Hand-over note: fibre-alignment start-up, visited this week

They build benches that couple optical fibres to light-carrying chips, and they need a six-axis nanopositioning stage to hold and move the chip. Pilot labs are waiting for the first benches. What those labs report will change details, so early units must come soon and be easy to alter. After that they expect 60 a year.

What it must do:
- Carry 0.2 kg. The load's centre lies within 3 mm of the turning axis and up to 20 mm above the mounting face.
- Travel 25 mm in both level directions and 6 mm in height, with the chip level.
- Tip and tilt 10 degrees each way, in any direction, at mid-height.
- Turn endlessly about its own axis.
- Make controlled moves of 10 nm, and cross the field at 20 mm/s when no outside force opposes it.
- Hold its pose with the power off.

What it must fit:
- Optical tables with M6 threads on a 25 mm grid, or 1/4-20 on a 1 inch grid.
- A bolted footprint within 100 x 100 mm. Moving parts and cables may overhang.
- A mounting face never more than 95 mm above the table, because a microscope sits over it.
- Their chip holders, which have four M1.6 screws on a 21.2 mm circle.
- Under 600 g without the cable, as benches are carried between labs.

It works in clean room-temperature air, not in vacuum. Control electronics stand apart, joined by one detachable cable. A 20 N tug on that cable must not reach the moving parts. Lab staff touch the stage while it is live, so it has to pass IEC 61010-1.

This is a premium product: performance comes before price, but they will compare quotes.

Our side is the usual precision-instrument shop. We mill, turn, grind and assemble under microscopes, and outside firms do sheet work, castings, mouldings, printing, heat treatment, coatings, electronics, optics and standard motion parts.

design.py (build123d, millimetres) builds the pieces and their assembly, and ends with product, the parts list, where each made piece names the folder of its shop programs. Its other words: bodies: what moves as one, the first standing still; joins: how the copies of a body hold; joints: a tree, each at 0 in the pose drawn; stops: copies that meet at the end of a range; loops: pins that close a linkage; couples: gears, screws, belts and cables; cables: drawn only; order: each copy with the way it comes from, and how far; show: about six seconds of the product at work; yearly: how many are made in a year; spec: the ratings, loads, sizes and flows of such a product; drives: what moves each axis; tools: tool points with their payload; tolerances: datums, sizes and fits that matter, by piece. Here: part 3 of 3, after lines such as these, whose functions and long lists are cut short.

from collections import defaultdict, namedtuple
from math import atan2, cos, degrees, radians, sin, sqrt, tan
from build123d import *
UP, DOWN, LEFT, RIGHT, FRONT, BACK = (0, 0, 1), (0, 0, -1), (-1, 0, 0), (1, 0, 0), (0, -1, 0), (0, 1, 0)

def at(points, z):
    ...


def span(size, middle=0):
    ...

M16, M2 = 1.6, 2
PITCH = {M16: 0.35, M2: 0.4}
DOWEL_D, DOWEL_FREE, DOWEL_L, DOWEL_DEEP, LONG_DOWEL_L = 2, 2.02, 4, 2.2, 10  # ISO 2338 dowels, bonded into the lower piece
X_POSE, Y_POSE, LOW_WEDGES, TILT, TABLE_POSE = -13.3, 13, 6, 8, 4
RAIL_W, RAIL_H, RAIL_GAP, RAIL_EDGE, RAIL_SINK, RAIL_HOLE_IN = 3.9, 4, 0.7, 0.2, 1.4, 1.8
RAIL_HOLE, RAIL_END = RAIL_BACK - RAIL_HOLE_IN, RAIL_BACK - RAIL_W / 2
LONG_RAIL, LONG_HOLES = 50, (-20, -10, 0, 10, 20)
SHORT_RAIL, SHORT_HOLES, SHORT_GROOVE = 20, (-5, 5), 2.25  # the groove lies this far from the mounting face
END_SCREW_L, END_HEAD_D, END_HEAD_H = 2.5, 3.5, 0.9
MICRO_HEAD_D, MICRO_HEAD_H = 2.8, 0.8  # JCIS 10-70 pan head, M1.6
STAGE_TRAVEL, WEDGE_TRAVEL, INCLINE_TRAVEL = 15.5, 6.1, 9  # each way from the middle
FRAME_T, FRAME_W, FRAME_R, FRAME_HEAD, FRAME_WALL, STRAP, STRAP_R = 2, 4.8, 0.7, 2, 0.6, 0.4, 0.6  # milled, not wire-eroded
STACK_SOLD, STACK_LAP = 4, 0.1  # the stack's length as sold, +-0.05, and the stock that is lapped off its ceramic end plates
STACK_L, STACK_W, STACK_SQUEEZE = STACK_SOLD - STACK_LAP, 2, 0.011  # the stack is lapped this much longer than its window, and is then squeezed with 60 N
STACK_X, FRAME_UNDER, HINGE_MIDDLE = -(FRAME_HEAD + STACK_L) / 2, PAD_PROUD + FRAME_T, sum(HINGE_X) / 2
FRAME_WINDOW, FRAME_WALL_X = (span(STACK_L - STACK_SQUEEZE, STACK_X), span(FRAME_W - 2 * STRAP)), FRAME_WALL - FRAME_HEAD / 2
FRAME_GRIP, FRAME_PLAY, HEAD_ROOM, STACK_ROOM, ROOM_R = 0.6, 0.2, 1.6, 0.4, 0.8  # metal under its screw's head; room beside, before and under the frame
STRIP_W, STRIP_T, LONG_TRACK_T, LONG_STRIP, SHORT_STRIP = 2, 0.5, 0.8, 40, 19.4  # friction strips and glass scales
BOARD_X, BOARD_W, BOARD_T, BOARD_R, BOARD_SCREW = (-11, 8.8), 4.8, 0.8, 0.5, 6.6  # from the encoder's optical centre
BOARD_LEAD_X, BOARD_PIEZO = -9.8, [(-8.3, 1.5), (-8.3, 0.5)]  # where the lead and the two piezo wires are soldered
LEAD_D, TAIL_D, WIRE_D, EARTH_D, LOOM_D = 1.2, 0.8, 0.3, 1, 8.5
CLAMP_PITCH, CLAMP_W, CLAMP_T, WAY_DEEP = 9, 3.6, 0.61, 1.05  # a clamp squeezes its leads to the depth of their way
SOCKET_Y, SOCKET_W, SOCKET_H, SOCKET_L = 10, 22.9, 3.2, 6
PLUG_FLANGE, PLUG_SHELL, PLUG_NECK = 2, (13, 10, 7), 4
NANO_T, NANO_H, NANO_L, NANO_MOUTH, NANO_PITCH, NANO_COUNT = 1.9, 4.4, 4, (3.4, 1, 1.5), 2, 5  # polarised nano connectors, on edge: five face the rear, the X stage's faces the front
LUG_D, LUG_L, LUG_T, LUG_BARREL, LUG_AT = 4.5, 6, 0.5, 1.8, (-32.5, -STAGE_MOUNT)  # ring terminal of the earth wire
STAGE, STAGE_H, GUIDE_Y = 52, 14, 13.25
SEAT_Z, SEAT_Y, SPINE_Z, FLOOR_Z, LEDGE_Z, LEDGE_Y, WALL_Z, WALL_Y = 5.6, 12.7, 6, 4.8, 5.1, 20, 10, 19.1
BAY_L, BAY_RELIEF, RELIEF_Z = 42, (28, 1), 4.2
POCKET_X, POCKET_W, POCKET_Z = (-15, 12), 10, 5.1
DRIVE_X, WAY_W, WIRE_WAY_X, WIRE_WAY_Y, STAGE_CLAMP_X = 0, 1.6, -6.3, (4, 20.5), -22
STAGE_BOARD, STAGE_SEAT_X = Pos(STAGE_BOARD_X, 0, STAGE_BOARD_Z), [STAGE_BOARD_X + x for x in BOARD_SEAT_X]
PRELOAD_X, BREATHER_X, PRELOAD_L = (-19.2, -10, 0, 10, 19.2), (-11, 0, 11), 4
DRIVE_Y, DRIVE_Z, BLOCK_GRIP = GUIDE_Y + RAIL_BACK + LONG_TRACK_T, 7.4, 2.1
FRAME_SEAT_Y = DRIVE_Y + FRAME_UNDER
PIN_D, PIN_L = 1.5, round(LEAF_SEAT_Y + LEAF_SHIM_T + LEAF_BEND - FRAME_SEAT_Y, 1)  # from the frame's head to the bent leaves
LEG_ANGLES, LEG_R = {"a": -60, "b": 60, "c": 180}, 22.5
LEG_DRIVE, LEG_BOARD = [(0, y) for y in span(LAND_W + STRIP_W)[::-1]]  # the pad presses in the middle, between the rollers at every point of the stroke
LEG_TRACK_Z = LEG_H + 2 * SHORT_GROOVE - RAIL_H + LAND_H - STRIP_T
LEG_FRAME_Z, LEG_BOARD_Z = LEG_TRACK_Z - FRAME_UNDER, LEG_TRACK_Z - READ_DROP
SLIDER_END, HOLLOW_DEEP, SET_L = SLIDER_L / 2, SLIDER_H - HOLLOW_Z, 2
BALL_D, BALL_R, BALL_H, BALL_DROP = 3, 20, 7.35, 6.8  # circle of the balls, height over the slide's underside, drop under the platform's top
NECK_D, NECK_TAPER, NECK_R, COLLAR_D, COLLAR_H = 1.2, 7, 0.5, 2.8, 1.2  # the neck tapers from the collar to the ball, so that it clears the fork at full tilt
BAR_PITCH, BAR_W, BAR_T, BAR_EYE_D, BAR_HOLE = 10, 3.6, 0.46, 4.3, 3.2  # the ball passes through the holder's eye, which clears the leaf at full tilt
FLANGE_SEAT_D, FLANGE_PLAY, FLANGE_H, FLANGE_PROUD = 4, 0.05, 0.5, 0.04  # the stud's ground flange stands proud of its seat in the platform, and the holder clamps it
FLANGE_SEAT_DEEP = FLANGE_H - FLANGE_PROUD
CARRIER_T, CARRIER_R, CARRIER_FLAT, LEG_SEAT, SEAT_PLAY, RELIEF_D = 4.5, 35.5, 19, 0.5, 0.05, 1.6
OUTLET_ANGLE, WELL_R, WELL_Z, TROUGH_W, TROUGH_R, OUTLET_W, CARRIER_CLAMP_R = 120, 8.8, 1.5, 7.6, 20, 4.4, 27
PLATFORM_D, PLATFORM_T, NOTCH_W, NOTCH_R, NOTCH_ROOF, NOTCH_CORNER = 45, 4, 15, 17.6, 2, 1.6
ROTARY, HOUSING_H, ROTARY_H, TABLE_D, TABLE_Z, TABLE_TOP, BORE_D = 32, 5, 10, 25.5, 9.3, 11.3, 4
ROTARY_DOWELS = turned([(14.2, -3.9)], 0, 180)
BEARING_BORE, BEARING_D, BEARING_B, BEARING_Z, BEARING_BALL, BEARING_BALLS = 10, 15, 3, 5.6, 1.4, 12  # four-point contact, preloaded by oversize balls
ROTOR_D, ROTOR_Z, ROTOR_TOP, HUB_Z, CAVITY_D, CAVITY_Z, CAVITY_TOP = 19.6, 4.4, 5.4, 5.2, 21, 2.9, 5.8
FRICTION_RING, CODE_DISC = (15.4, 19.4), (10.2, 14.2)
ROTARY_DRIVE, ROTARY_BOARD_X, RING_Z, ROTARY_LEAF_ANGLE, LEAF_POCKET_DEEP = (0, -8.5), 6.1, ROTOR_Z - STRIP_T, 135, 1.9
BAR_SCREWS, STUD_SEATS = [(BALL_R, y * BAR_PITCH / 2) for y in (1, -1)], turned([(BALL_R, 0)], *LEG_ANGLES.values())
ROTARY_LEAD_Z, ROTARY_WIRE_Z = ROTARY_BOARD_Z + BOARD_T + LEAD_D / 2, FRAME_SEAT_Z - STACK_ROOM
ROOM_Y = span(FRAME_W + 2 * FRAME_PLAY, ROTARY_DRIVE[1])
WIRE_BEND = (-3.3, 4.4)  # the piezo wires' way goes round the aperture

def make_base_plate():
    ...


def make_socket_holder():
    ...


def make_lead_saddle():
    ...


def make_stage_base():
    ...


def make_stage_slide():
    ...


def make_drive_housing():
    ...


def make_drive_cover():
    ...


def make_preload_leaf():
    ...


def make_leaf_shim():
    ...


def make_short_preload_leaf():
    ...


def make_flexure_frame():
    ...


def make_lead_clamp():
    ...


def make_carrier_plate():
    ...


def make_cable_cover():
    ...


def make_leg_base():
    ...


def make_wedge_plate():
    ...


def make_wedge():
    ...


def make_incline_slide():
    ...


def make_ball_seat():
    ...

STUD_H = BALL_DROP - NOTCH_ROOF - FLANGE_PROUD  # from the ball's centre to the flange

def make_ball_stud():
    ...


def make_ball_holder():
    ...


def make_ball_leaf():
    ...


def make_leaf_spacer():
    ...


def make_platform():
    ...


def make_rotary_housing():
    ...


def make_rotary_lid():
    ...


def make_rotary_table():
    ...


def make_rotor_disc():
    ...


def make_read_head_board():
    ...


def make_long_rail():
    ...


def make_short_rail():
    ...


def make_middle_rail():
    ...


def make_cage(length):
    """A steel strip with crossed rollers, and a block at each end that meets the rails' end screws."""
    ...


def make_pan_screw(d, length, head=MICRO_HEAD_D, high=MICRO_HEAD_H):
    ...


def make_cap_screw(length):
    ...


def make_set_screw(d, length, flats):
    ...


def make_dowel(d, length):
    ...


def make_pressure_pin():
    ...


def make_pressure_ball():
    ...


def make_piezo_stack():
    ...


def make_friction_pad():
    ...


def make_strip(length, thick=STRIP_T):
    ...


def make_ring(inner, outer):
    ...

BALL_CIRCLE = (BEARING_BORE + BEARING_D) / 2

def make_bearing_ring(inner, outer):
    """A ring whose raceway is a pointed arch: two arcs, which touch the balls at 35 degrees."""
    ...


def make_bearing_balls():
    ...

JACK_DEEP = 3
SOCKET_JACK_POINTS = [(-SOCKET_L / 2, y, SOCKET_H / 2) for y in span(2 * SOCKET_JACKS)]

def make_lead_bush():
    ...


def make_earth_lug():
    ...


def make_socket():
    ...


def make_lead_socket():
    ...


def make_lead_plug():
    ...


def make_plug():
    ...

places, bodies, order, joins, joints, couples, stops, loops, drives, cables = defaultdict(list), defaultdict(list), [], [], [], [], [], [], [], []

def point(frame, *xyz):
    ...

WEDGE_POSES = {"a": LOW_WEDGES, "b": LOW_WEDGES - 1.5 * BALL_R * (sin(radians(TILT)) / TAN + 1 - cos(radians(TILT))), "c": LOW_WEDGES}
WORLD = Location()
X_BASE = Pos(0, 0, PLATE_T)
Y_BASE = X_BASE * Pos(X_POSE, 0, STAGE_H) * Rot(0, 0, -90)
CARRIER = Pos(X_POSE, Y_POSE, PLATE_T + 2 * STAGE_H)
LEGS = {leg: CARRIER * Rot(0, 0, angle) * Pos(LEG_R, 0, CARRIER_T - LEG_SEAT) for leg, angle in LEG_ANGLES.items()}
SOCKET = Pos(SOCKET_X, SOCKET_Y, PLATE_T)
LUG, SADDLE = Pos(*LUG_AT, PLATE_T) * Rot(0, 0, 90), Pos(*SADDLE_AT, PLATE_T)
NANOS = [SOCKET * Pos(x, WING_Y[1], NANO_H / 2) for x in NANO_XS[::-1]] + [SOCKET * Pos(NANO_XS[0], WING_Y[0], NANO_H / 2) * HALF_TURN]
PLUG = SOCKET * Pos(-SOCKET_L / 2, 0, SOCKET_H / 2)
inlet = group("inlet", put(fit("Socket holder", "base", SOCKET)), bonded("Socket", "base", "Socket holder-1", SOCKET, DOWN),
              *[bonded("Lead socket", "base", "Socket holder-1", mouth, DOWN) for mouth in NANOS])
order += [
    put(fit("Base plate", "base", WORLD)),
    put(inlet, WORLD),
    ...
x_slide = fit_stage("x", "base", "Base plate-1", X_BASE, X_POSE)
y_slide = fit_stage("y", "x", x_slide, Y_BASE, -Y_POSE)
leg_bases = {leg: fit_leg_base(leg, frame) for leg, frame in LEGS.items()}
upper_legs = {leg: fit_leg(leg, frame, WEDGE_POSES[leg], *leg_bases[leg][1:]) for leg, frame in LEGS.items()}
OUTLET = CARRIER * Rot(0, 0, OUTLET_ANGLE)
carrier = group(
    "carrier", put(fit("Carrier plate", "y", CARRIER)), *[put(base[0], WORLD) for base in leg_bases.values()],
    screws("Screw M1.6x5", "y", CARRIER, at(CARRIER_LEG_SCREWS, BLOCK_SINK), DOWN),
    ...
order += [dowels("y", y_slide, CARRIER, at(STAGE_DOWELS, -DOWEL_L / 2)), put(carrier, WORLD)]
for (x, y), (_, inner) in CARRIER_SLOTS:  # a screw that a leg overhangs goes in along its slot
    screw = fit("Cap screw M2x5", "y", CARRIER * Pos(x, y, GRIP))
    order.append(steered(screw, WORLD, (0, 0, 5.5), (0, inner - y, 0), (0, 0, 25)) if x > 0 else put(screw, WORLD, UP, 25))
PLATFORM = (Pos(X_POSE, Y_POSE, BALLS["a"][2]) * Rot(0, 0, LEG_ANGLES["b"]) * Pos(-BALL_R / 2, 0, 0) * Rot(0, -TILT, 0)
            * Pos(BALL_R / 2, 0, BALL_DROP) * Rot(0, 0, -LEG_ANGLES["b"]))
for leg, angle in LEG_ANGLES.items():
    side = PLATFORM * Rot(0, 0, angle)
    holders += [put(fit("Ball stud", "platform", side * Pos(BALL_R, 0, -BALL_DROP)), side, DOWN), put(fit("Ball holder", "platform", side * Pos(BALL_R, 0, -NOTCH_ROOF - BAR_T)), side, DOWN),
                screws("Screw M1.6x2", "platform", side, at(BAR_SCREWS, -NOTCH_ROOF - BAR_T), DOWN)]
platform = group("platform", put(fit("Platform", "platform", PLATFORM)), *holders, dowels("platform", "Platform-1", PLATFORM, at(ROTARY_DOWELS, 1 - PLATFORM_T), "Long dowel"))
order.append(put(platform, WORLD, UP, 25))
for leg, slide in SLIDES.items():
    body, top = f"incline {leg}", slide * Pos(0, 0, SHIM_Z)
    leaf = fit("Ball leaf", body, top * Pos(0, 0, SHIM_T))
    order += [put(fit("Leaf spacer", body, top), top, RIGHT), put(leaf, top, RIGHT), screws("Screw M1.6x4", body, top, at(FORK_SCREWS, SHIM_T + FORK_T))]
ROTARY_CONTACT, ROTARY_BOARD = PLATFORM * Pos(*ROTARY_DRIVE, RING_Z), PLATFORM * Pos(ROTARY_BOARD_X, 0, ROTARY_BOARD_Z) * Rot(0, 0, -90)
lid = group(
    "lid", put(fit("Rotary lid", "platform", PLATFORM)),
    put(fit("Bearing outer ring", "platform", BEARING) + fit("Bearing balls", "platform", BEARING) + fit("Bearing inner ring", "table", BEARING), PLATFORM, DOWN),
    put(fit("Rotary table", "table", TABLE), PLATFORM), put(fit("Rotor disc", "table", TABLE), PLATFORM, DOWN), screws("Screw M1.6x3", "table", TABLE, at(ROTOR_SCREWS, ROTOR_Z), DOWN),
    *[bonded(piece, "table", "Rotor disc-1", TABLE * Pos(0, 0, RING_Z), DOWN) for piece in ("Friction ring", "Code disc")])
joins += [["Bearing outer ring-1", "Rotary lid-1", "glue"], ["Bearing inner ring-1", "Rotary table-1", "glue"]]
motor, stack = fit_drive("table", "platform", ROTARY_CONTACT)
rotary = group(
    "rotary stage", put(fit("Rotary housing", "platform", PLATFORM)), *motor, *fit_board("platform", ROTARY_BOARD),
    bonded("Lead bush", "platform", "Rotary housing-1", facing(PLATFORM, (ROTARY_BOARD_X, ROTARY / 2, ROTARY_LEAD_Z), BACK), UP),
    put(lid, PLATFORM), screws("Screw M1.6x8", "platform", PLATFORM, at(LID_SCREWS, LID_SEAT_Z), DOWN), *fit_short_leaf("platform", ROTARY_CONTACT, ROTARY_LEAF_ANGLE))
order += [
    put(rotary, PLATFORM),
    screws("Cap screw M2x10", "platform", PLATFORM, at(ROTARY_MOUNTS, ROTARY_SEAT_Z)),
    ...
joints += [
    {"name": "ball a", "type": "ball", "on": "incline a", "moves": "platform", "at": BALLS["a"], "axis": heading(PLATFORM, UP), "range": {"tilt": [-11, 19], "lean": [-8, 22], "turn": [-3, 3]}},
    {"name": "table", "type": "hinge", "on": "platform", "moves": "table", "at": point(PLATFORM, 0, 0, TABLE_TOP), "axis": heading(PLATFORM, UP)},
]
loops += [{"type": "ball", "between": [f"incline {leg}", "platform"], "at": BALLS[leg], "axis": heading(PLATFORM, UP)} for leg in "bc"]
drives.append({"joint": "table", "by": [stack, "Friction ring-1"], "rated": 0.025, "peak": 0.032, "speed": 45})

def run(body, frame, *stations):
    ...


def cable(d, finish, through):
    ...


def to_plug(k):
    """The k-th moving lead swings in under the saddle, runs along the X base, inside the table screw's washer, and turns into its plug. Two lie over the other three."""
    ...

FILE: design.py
def piezo_wires(body, board, contact, near, way):
    """From a board's two pads along their way and under the frame's near strap: the red wire to that side of the stack, the black one on under it to the far side."""
    low, middle, side = -FRAME_UNDER - STACK_ROOM / 2, FRAME_T / 2 - FRAME_UNDER, near * STACK_W / 2
    ends = {
        "red plastic": [((STACK_X + 0.5, 1.6 * side, low + 0.2), (0.6, -near, 0.7)), ((STACK_X + 1, side, middle), (0.3, -near, 1))],
        "black plastic": [((STACK_X - 0.5, -0.4 * side, low), (0.2, -near, 0)), ((STACK_X + 0.5, -1.5 * side, low + 0.4), (1, 0, 0.6)), ((STACK_X + 1.5, -side, middle), (1, near, 0.3))],
    }
    for (x, y), (colour, end), by in zip(BOARD_PIEZO, ends.items(), span(1.2 * WIRE_D)[::-1]):
        cable(WIRE_D, colour, run(body, board, ((x, y, BOARD_T + WIRE_D / 2), (1, 0.4, 0.3))) + way(by) + run(body, contact, *end))


def stage_lead(body, base):
    z, low = SPINE_Z - WAY_DEEP / 2, RELIEF_Z + WIRE_D
    piezo_wires(body, base * STAGE_BOARD, base * Plane((DRIVE_X, DRIVE_Y, DRIVE_Z), RIGHT, FRONT).location, -1, lambda by: run(
        body, base, ((WIRE_WAY_X + by, 4, POCKET_Z + 0.5), (0, 1, -0.2)), ((WIRE_WAY_X + by, 8, low), BACK), ((WIRE_WAY_X + by, 19.5, low), BACK),
        ((WIRE_WAY_X + by + 0.6, FRAME_SEAT_Y + STACK_ROOM / 2, FLOOR_Z + 0.3 - by), (1, 0, 0.5))))
    return run(body, base * STAGE_BOARD, ((BOARD_LEAD_X, 0, BOARD_T + LEAD_D / 2), LEFT)) + run(body, base, ((-19, 0, z), LEFT), ((-STAGE / 2, 0, z), LEFT))


WHITE = "white plastic"
cable(LEAD_D, WHITE, stage_lead("base", X_BASE) + run("base", WORLD, ((-29.6, -4, 11), (0, -1, -0.2)), ((-33.1, -7.6, 9.6), (-1, 0, -0.25))) + run("base", NANOS[-1], ((0, NANO_L, 0), FRONT)))
cable(LEAD_D, WHITE, stage_lead("x", Y_BASE) + run("x", WORLD, ((X_POSE, 44, 24), (0, 1, -0.3))) + run("base", WORLD, ((-22, 54, 15), (-0.5, -0.3, -1))) + to_plug(4))
OUTLET_Z, LOOP_R = CARRIER_T - WAY_DEEP / 2, 3.8
WELL_TURNS = {"c": [((4.1, -0.3, 3.6), (0.3, -1, 0)), ((8.5, -2.9, 3.6), RIGHT)], "b": [((0, -2.5, 2.7), (0.2, 1, -0.2)), ((4.5, 0.3, 2.3), RIGHT)], "a": [((2, 2.4, 2.3), RIGHT)]}
for k, leg in enumerate("cba"):
    frame, (x, y), top = LEGS[leg], LEG_BOARD, LEG_BOARD_Z + BOARD_T
    lane, far, high, out = (k - 1) * 1.4, 47 + 1.5 * k, 6.2 - 1.6 * k, (2.8, 3.6, -1)[k]
    cable(LEAD_D, WHITE,
          run("y", frame, ((x + BOARD_LEAD_X, y, top + LEAD_D / 2), LEFT), ((BOARD_X[0], y, top + LEAD_D / 2), LEFT), ((-17.5, y, -0.4), LEFT))
          + run("y", OUTLET, *WELL_TURNS[leg], ((TROUGH_R - 2, lane, OUTLET_Z), RIGHT), ((CARRIER_R - 3, lane, OUTLET_Z), RIGHT), ((CARRIER_R + 5, lane - 1.5, 0.5), (1, -0.6, -0.5)))
          + run("y", CARRIER, ((-10, far - 2, high - 3), (1, 0.4, 0.35)), ((out, far, high), RIGHT), ((out + LOOP_R, far + 1, high - LOOP_R), DOWN), ((out, far + 2, high - 2 * LOOP_R), LEFT))
          + run("base", WORLD, ((-28 - 1.5 * k, 62 - 1.5 * k, 18), (0, -0.6, -1))) + to_plug(k + 1))
    piezo_wires("y", frame * Pos(x, y, LEG_BOARD_Z), frame * Pos(*LEG_DRIVE, LEG_TRACK_Z), -1, lambda by: run(
        "y", frame, ((-6.3, 0, top + WIRE_D + by), (1, 0.1, -0.3)), ((-4 + 2 * by, 0.1, LEG_FRAME_Z - STACK_ROOM / 2), (1, 0.6, 0))))
cable(LEAD_D, WHITE,
      run("platform", PLATFORM, ((ROTARY_BOARD_X, -BOARD_LEAD_X, ROTARY_LEAD_Z), BACK), ((ROTARY_BOARD_X, ROTARY / 2 + 2, ROTARY_LEAD_Z), BACK), ((ROTARY_BOARD_X, 36, 1), (0, 1, -0.2)))
      + run("y", CARRIER, ((2.3, 45, 23), (-0.5, 0, -1)), ((-12, 53, 12), (-1, 0.6, -0.8))) + run("base", WORLD, ((-33, 65, 20), (0, -0.5, -1))) + to_plug(0))
piezo_wires("platform", ROTARY_BOARD, ROTARY_CONTACT, 1, lambda by: run(
    "platform", PLATFORM, ((4, WIRE_BEND[1] - by, CAVITY_Z - WIRE_D), LEFT), ((WIRE_BEND[0] + 1, WIRE_BEND[1] - by, 2), LEFT), ((WIRE_BEND[0] + by, WIRE_BEND[1] - 1, 2), FRONT),
    ((WIRE_BEND[0] + by, ROOM_Y[1] + 0.5, ROTARY_WIRE_Z + STACK_ROOM / 2), FRONT)))
for k, mouth in enumerate(NANOS):  # each socket's tail, to the rear of the Nano-D
    cable(TAIL_D, WHITE, run("base", mouth, ((0, -NANO_L, 0), FRONT)) + run("base", SOCKET, ((SOCKET_L / 2, (-0.8, 0.1, 1, 1.9, 2.8, -2.7)[k], SOCKET_H / 2), LEFT)))
cable(EARTH_D, "green and yellow plastic", run("base", LUG, ((LUG_L, 0, (LUG_BARREL + LUG_T) / 2), RIGHT), ((LUG_L + 12, 0, (LUG_BARREL + LUG_T) / 2), RIGHT))
      + run("base", SOCKET, ((SOCKET_L / 2, -1.8, SOCKET_H / 2), LEFT)))
cable(LOOM_D, "black rubber", run("base", PLUG, ((-PLUG_FLANGE - PLUG_SHELL[2] - PLUG_NECK, 0, 0), LEFT))
      + run("base", WORLD, ((-84, 1, 8), (-1, -0.35, 0)), ((-110, -12, 8), (-1, -0.75, 0)), ((-139, -44, 7), (-0.6, -1, -0.05)), ((-152, -72, LOOM_D / 2), (-0.3, -1, 0))))

if __name__ == "__main__":
    def copies(name, piece):
        return [place * piece for place in places[name]]

    assembly = Compound(children=[
        *copies("Base plate", make_base_plate()),  # Base plate
        *copies("Socket holder", make_socket_holder()),  # Socket holder
        *copies("Lead saddle", make_lead_saddle()),  # Lead saddle
        *copies("Stage base", make_stage_base()),  # Stage base
        *copies("Stage slide", make_stage_slide()),  # Stage slide
        *copies("Drive housing", make_drive_housing()),  # Drive housing
        *copies("Drive cover", make_drive_cover()),  # Drive cover
        *copies("Preload leaf", make_preload_leaf()),  # Preload leaf
        *copies("Leaf shim", make_leaf_shim()),  # Leaf shim
        *copies("Short preload leaf", make_short_preload_leaf()),  # Short preload leaf
        *copies("Flexure frame", make_flexure_frame()),  # Flexure frame
        *copies("Lead clamp", make_lead_clamp()),  # Lead clamp
        *copies("Carrier plate", make_carrier_plate()),  # Carrier plate
        *copies("Cable cover", make_cable_cover()),  # Cable cover
        *copies("Leg base", make_leg_base()),  # Leg base
        *copies("Wedge plate", make_wedge_plate()),  # Wedge plate
        *copies("Wedge", make_wedge()),  # Wedge
        *copies("Incline slide", make_incline_slide()),  # Incline slide
        *copies("Ball seat", make_ball_seat()),  # Ball seat
        *copies("Ball stud", make_ball_stud()),  # Ball stud
        *copies("Ball holder", make_ball_holder()),  # Ball holder
        *copies("Ball leaf", make_ball_leaf()),  # Ball leaf
        *copies("Leaf spacer", make_leaf_spacer()),  # Leaf spacer
        *copies("Platform", make_platform()),  # Platform
        *copies("Rotary housing", make_rotary_housing()),  # Rotary housing
        *copies("Rotary lid", make_rotary_lid()),  # Rotary lid
        *copies("Rotary table", make_rotary_table()),  # Rotary table
        *copies("Rotor disc", make_rotor_disc()),  # Rotor disc
        *copies("Read head board", make_read_head_board()),  # Read head board
        *copies("Long rail", make_long_rail()),  # Long rail
        *copies("Short rail", make_short_rail()),  # Short rail
        *copies("Middle rail", make_middle_rail()),  # Middle rail
        *copies("Long cage", make_cage(LONG_RAIL - STAGE_TRAVEL)),  # Long cage
        *copies("Wedge cage", make_cage(SHORT_RAIL - WEDGE_TRAVEL)),  # Wedge cage
        *copies("Incline cage", make_cage(SHORT_RAIL - INCLINE_TRAVEL)),  # Incline cage
        *copies("Piezo stack", make_piezo_stack()),  # Piezo stack
        *copies("Friction pad", make_friction_pad()),  # Friction pad
        *copies("Long friction strip", make_strip(LONG_STRIP, LONG_TRACK_T)),  # Long friction strip
        *copies("Short friction strip", make_strip(SHORT_STRIP)),  # Short friction strip
        *copies("Friction ring", make_ring(*FRICTION_RING)),  # Friction ring
        *copies("Long scale", make_strip(LONG_STRIP)),  # Long scale
        *copies("Short scale", make_strip(SHORT_STRIP)),  # Short scale
        *copies("Code disc", make_ring(*CODE_DISC)),  # Code disc
        *copies("Bearing outer ring", make_bearing_ring(BALL_CIRCLE + 0.6 * BEARING_BALL, BEARING_D)),  # Bearing outer ring
        *copies("Bearing inner ring", make_bearing_ring(BEARING_BORE, BALL_CIRCLE - 0.6 * BEARING_BALL)),  # Bearing inner ring
        *copies("Bearing balls", make_bearing_balls()),  # Bearing balls
        *copies("Lead bush", make_lead_bush()),  # Lead bush
        *copies("Earth lug", make_earth_lug()),  # Earth lug
        *copies("Socket", make_socket()),  # Socket
        *copies("Plug", make_plug()),  # Plug
        *copies("Lead socket", make_lead_socket()),  # Lead socket
        *copies("Lead plug", make_lead_plug()),  # Lead plug
        *copies("Rail end screw", make_pan_screw(M16, END_SCREW_L, END_HEAD_D, END_HEAD_H)),  # Rail end screw
        *copies("Screw M1.6x2", make_pan_screw(M16, 2)),  # Screw M1.6x2
        *copies("Screw M1.6x2.5", make_pan_screw(M16, 2.5)),  # Screw M1.6x2.5
        *copies("Screw M1.6x3", make_pan_screw(M16, 3)),  # Screw M1.6x3
        *copies("Screw M1.6x4", make_pan_screw(M16, 4)),  # Screw M1.6x4
        *copies("Screw M1.6x5", make_pan_screw(M16, 5)),  # Screw M1.6x5
        *copies("Screw M1.6x6", make_pan_screw(M16, 6)),  # Screw M1.6x6
        *copies("Screw M1.6x8", make_pan_screw(M16, 8)),  # Screw M1.6x8
        *copies("Screw M2x4", make_pan_screw(M2, 4, END_HEAD_D, END_HEAD_H)),  # Screw M2x4
        *copies("Cap screw M2x5", make_cap_screw(5)),  # Cap screw M2x5
        *copies("Cap screw M2x10", make_cap_screw(10)),  # Cap screw M2x10
        *copies("Set screw M2x4", make_set_screw(M2, PRELOAD_L, 0.9)),  # Set screw M2x4
        *copies("Set screw M1.6x2", make_set_screw(M16, SET_L, 0.7)),  # Set screw M1.6x2
        *copies("Dowel", make_dowel(DOWEL_D, DOWEL_L)),  # Dowel
        *copies("Long dowel", make_dowel(DOWEL_D, LONG_DOWEL_L)),  # Long dowel
        *copies("Pressure pin", make_pressure_pin()),  # Pressure pin
        *copies("Pressure ball", make_pressure_ball()),  # Pressure ball
    ])


def made(name, material, finish, **more):
    return {name: {"folder": name.lower().replace(" ", "_"), "material": material, "finish": finish, **more}}


def bought(name, material, finish, grams, **more):
    return {"bought": name, "material": material, "finish": finish, "grams": grams, **more}


def thread(male, d, start, end):
    return {"male": male, "d": d, "pitch": PITCH[d], "from": list(start), "to": list(end)}


def pan_screw(d, length, head=MICRO_HEAD_D):
    return bought(f"pan head screw M{d} x {length}, head {head}, cross recess, stainless", "stainless steel 304", "stainless steel",
                  round(0.0062 * (0.7 * d * d * length + 0.7 * head * head), 2), threads=[thread(True, d, (0, 0, 0), (0, 0, -length))])


def guide_set(length):
    return f"crossed roller guide set, size 1.5 x {length}, with anti-creep rack"


def guide_rail(length, under, ends, grams):
    tapped = [thread(False, M16, (x * length / 2, y, RAIL_H / 2 - under), (x * (length / 2 - END_SCREW_L - 0.6), y, RAIL_H / 2 - under)) for x in (1, -1) for y in ends]
    return bought(guide_set(length), "stainless steel 420", "#8a8379 steel", grams, threads=tapped)


def wedges(*outward):
    return {f"wedge {leg}": round(w - WEDGE_POSES[leg], 3) for leg, w in zip(LEG_ANGLES, outward)}


ALUMINIUM = ["Base plate", "Socket holder", "Lead saddle", "Stage base", "Stage slide", "Drive housing", "Drive cover", "Carrier plate", "Cable cover", "Leg base", "Wedge plate", "Wedge",
             "Incline slide", "Platform", "Rotary housing", "Rotary lid", "Rotary table", "Rotor disc"]
BEARING_NAME = "four-point contact thin section ball bearing 10 x 15 x 3, open, preloaded to no play, 0.4 kN static"
NANO_NAME = "polarised nano connector pair, 12 poles, 1 A, 250 V, with pigtail"

product = {
    "name": "Six-axis tripod nanopositioning stage",
    "yearly": 60,
    "pieces": {
        **{k: v for name in ALUMINIUM for k, v in made(name, "aluminium 6061-T6", "aluminium").items()},
        **made("Preload leaf", "stainless spring steel 301", "#8a8379 steel", flexible=True),
        **made("Leaf shim", "stainless steel 304", "stainless steel"),
        **made("Short preload leaf", "stainless spring steel 301", "#8a8379 steel", flexible=True),
        **made("Flexure frame", "aluminium 7075-T6", "aluminium"),
        **made("Lead clamp", "stainless steel 304", "stainless steel"),
        **made("Ball seat", "stainless steel 420", "stainless steel"),
        **made("Ball stud", "stainless steel 420", "stainless steel"),
        **made("Ball holder", "stainless spring steel 301", "stainless steel"),
        **made("Ball leaf", "phosphor bronze", "bronze", flexible=True),
        **made("Leaf spacer", "phosphor bronze", "bronze"),
        **made("Read head board", "FR4", "green plastic"),
        "Long rail": guide_rail(LONG_RAIL, RAIL_H / 2, [-RAIL_END], 5.1),
        "Short rail": guide_rail(SHORT_RAIL, SHORT_GROOVE, [-RAIL_END], 2),
        "Middle rail": guide_rail(SHORT_RAIL, SHORT_GROOVE, span(RAIL_W), 4.2),
        "Long cage": bought(guide_set(LONG_RAIL), "stainless steel 420", "stainless steel", 0.5),
        "Wedge cage": bought(guide_set(SHORT_RAIL), "stainless steel 420", "stainless steel", 0.2),
        "Incline cage": bought(guide_set(SHORT_RAIL), "stainless steel 420", "stainless steel", 0.2),
        "Piezo stack": bought("multilayer piezo stack actuator 2 x 2 x 4, 100 V, 50 nF, 4.4 um, coated, with ceramic end plates", "PZT ceramic", "#3f7d3a plastic", 0.13),
        "Friction pad": bought("alumina friction pad 1.2 x 0.8, lapped", "ceramic", "white plastic", 0.003),
        "Long friction strip": bought("alumina friction strip 40 x 2 x 0.8, lapped", "ceramic", "dark grey plastic", 0.25),
        "Short friction strip": bought("alumina friction strip 19.4 x 2 x 0.5, lapped", "ceramic", "dark grey plastic", 0.08),
        "Friction ring": bought("alumina friction ring 15.4 x 19.4 x 0.5, lapped", "ceramic", "dark grey plastic", 0.21),
        "Long scale": bought("reflective glass scale 40 x 2 x 0.5, 20 um pitch, with reference mark", "glass", "chrome", 0.1),
        "Short scale": bought("reflective glass scale 19.4 x 2 x 0.5, 20 um pitch, with reference mark", "glass", "chrome", 0.05),
        "Code disc": bought("reflective glass code disc 10.2 x 14.2 x 0.5, 20 um pitch, with reference mark", "glass", "chrome", 0.1),
        "Bearing outer ring": bought(BEARING_NAME, "bearing steel", "ground steel", 0.7),
        "Bearing inner ring": bought(BEARING_NAME, "bearing steel", "ground steel", 0.55),
        "Bearing balls": bought(BEARING_NAME, "steel balls in a brass cage", "brass", 0.2),
        "Lead bush": bought("silicone grommet and strain relief 2.2 x 5, for a 1.2 lead", "silicone", "white rubber", 0.02),
        "Earth lug": bought("crimp ring terminal M2 with toothed lock washer eye, 0.25 mm2", "phosphor bronze", "tin", 0.15),
        "Socket": bought("Nano-D connector socket with potted leads, 51 poles, 1 A", "aluminium", "nickel", 1.5,
                         threads=[thread(False, M16, p, (p[0] + JACK_DEEP, *p[1:])) for p in SOCKET_JACK_POINTS]),
        "Plug": bought("Nano-D connector plug with backshell, 51 poles, 1 A", "aluminium", "black plastic", 3.5),
        "Lead socket": bought(NANO_NAME, "LCP plastic", "black plastic", 0.07),
        "Lead plug": bought(NANO_NAME, "LCP plastic", "black plastic", 0.08),
        "Rail end screw": pan_screw(M16, END_SCREW_L, END_HEAD_D),
        **{f"Screw M1.6x{length}": pan_screw(M16, length) for length in (2, 2.5, 3, 4, 5, 6, 8)},
        "Screw M2x4": pan_screw(M2, 4, END_HEAD_D),
        "Cap screw M2x5": {"bought": "ISO4762 M2x5", "finish": "stainless steel"},
        "Cap screw M2x10": {"bought": "ISO4762 M2x10", "finish": "stainless steel"},
        "Set screw M2x4": {"bought": "ISO4026 M2x4", "finish": "stainless steel"},
        "Set screw M1.6x2": {"bought": "ISO4026 M1.6x2", "finish": "stainless steel"},
        "Dowel": {"bought": "ISO2338 2x4"},
        "Long dowel": {"bought": "ISO2338 2x10"},
        "Pressure pin": bought(f"hardened needle pin {PIN_D} x {PIN_L}, round ends", "stainless steel 420", "ground steel", 0.05),
        "Pressure ball": {"bought": "BALL 2"},
    },
    "bodies": dict(bodies),
    "joins": joins,
    # Balls b and c, under loops, are the same joint as ball a. Its range is what the three wedges can ask of it: 14 degrees each way from level.
    "joints": joints,

    "couples": couples,
    "stops": stops,
    "loops": loops,
    # Each drive is a stick-slip motor, listed by its stack and its track. The stack moves the frame's head and pad 3.6 um a stroke; the pad drags
    # the track along, and slips on the return. Pressed on with 32 N, it holds 6.4 N unpowered. It gives way 0.12 um a newton along the track, which
    # leaves a step of 2.1 um unloaded (20 mm/s at 10 kHz) and 0.7 um against 3 N at 2 kHz; it stalls at 3.8 N. The frame is drawn at rest
    "drives": drives,
    "tools": [{"on": "Rotary table-1", "at": point(PLATFORM, 0, 0, TABLE_TOP), "payload_kg": 0.2}],
    # The six-channel controller stands apart and is left out. It feeds the loom with two kinds of rail:
    #   piezo: one amplifier an axis, 0 to 100 V sawtooth to 10 kHz, 0.05 A mean into 50 nF, limited to 0.5 A, tripped by 3 mA to earth; its enable input is the stop,
    #     and friction holds the pose. A stack then loses 0.39 W through both whole end faces into its aluminium frame, and its middle rises 45 K
    #   sensor: 5 V, 30 mA an axis, 0.18 A in all, fused; the controller divides the 20 um signal period down to nanometres
    # Loom -> plug -> socket -> tail -> lead socket -> lead plug -> one white lead for each of x, y, wedges a, b, c and the table -> that axis's read head board
    # -> a red and a black wire -> its piezo stack. A lead has sine, cosine and reference as three differential pairs, 5 V and ground, the piezo pair in a screen
    # of its own, and an outer screen. The screens are earth: the board's screw joins them to each stage base, leg base and the rotary housing, and the lug to
    # the base plate. Carrier, platform, slides and table are earthed from there, through bare threads, seats and preloaded rollers.
    # Neither rollers nor screens count as protective earth: the X slide, carrier and platform still need an earth wire each, and the wedges, their slides and the table
    # a second insulation from live parts.
    # Eight poles an axis, and 5 V, ground and earth for all, take the 51 poles. There is no brake, fan or stop button on the stage.
    "cables": cables,
    # Every slide is rolled on from its +x end: the cages, laid half out of the fixed grooves, run in with it, so that their pinions mesh with both racks. The open ends
    # then get their screws. One rail of each guide is left snug, preloaded, and locked with the slide run to each end, where a straight driver reaches its screws:
    # in X and Y through the base, on the inclines past the ends of the loose wedge, and in the wedge stages from above, while a jig presses the rail in with 20 N.
    "order": order,
    "show": [
        {"move": {"x": -X_POSE, "y": Y_POSE, **wedges(0, 0, 0)}, "seconds": 1.2},
        {"move": {"x": STAGE_TRAVEL - 1 - X_POSE, "y": STAGE_TRAVEL - 1 + Y_POSE, **wedges(-6, -6, -6), "table": 20}, "seconds": 1.2},
        {"move": {"x": -X_POSE, "y": Y_POSE, **wedges(-4, 4, 4), "table": 60}, "seconds": 1.2},
        {"move": {"y": 0, **wedges(4, 4, -4), "table": 110}, "seconds": 1.2},
        {"move": {"x": 0, **wedges(*WEDGE_POSES.values()), "table": 180}, "seconds": 1.6},
    ],
    # The holder's grip comes from the flange's thickness less the seat's depth under the notch's roof, so both are held close.
    # The frame's window stays short enough for every stack to be lapped to it.
    "tolerances": {
        "Flexure frame": {"general": "ISO 2768-mK", "datums": [[FRAME_WINDOW[0][1], 0, FRAME_T / 2 - FRAME_UNDER]],
                          "features": [{"at": [FRAME_WINDOW[0][0], 0, FRAME_T / 2 - FRAME_UNDER], "place": STACK_LAP / 2}]},
        "Ball stud": {"general": "ISO 2768-mK", "datums": [[(COLLAR_D + FLANGE_SEAT_D) / 4, 0, STUD_H]], "features": [{"at": [0, 0, STUD_H + FLANGE_H], "place": 0.01}]},
        "Platform": {"general": "ISO 2768-mK", "datums": [[-BALL_R, BAR_PITCH / 4, -NOTCH_ROOF], *[[x + DOWEL_FREE / 2, y, -NOTCH_ROOF / 2] for x, y in ROTARY_DOWELS]],
                     "features": [{"at": list(seat), "place": 0.02} for seat in at(STUD_SEATS, FLANGE_SEAT_DEEP - NOTCH_ROOF)]},
    },
    "spec": {"grams": 530},
}
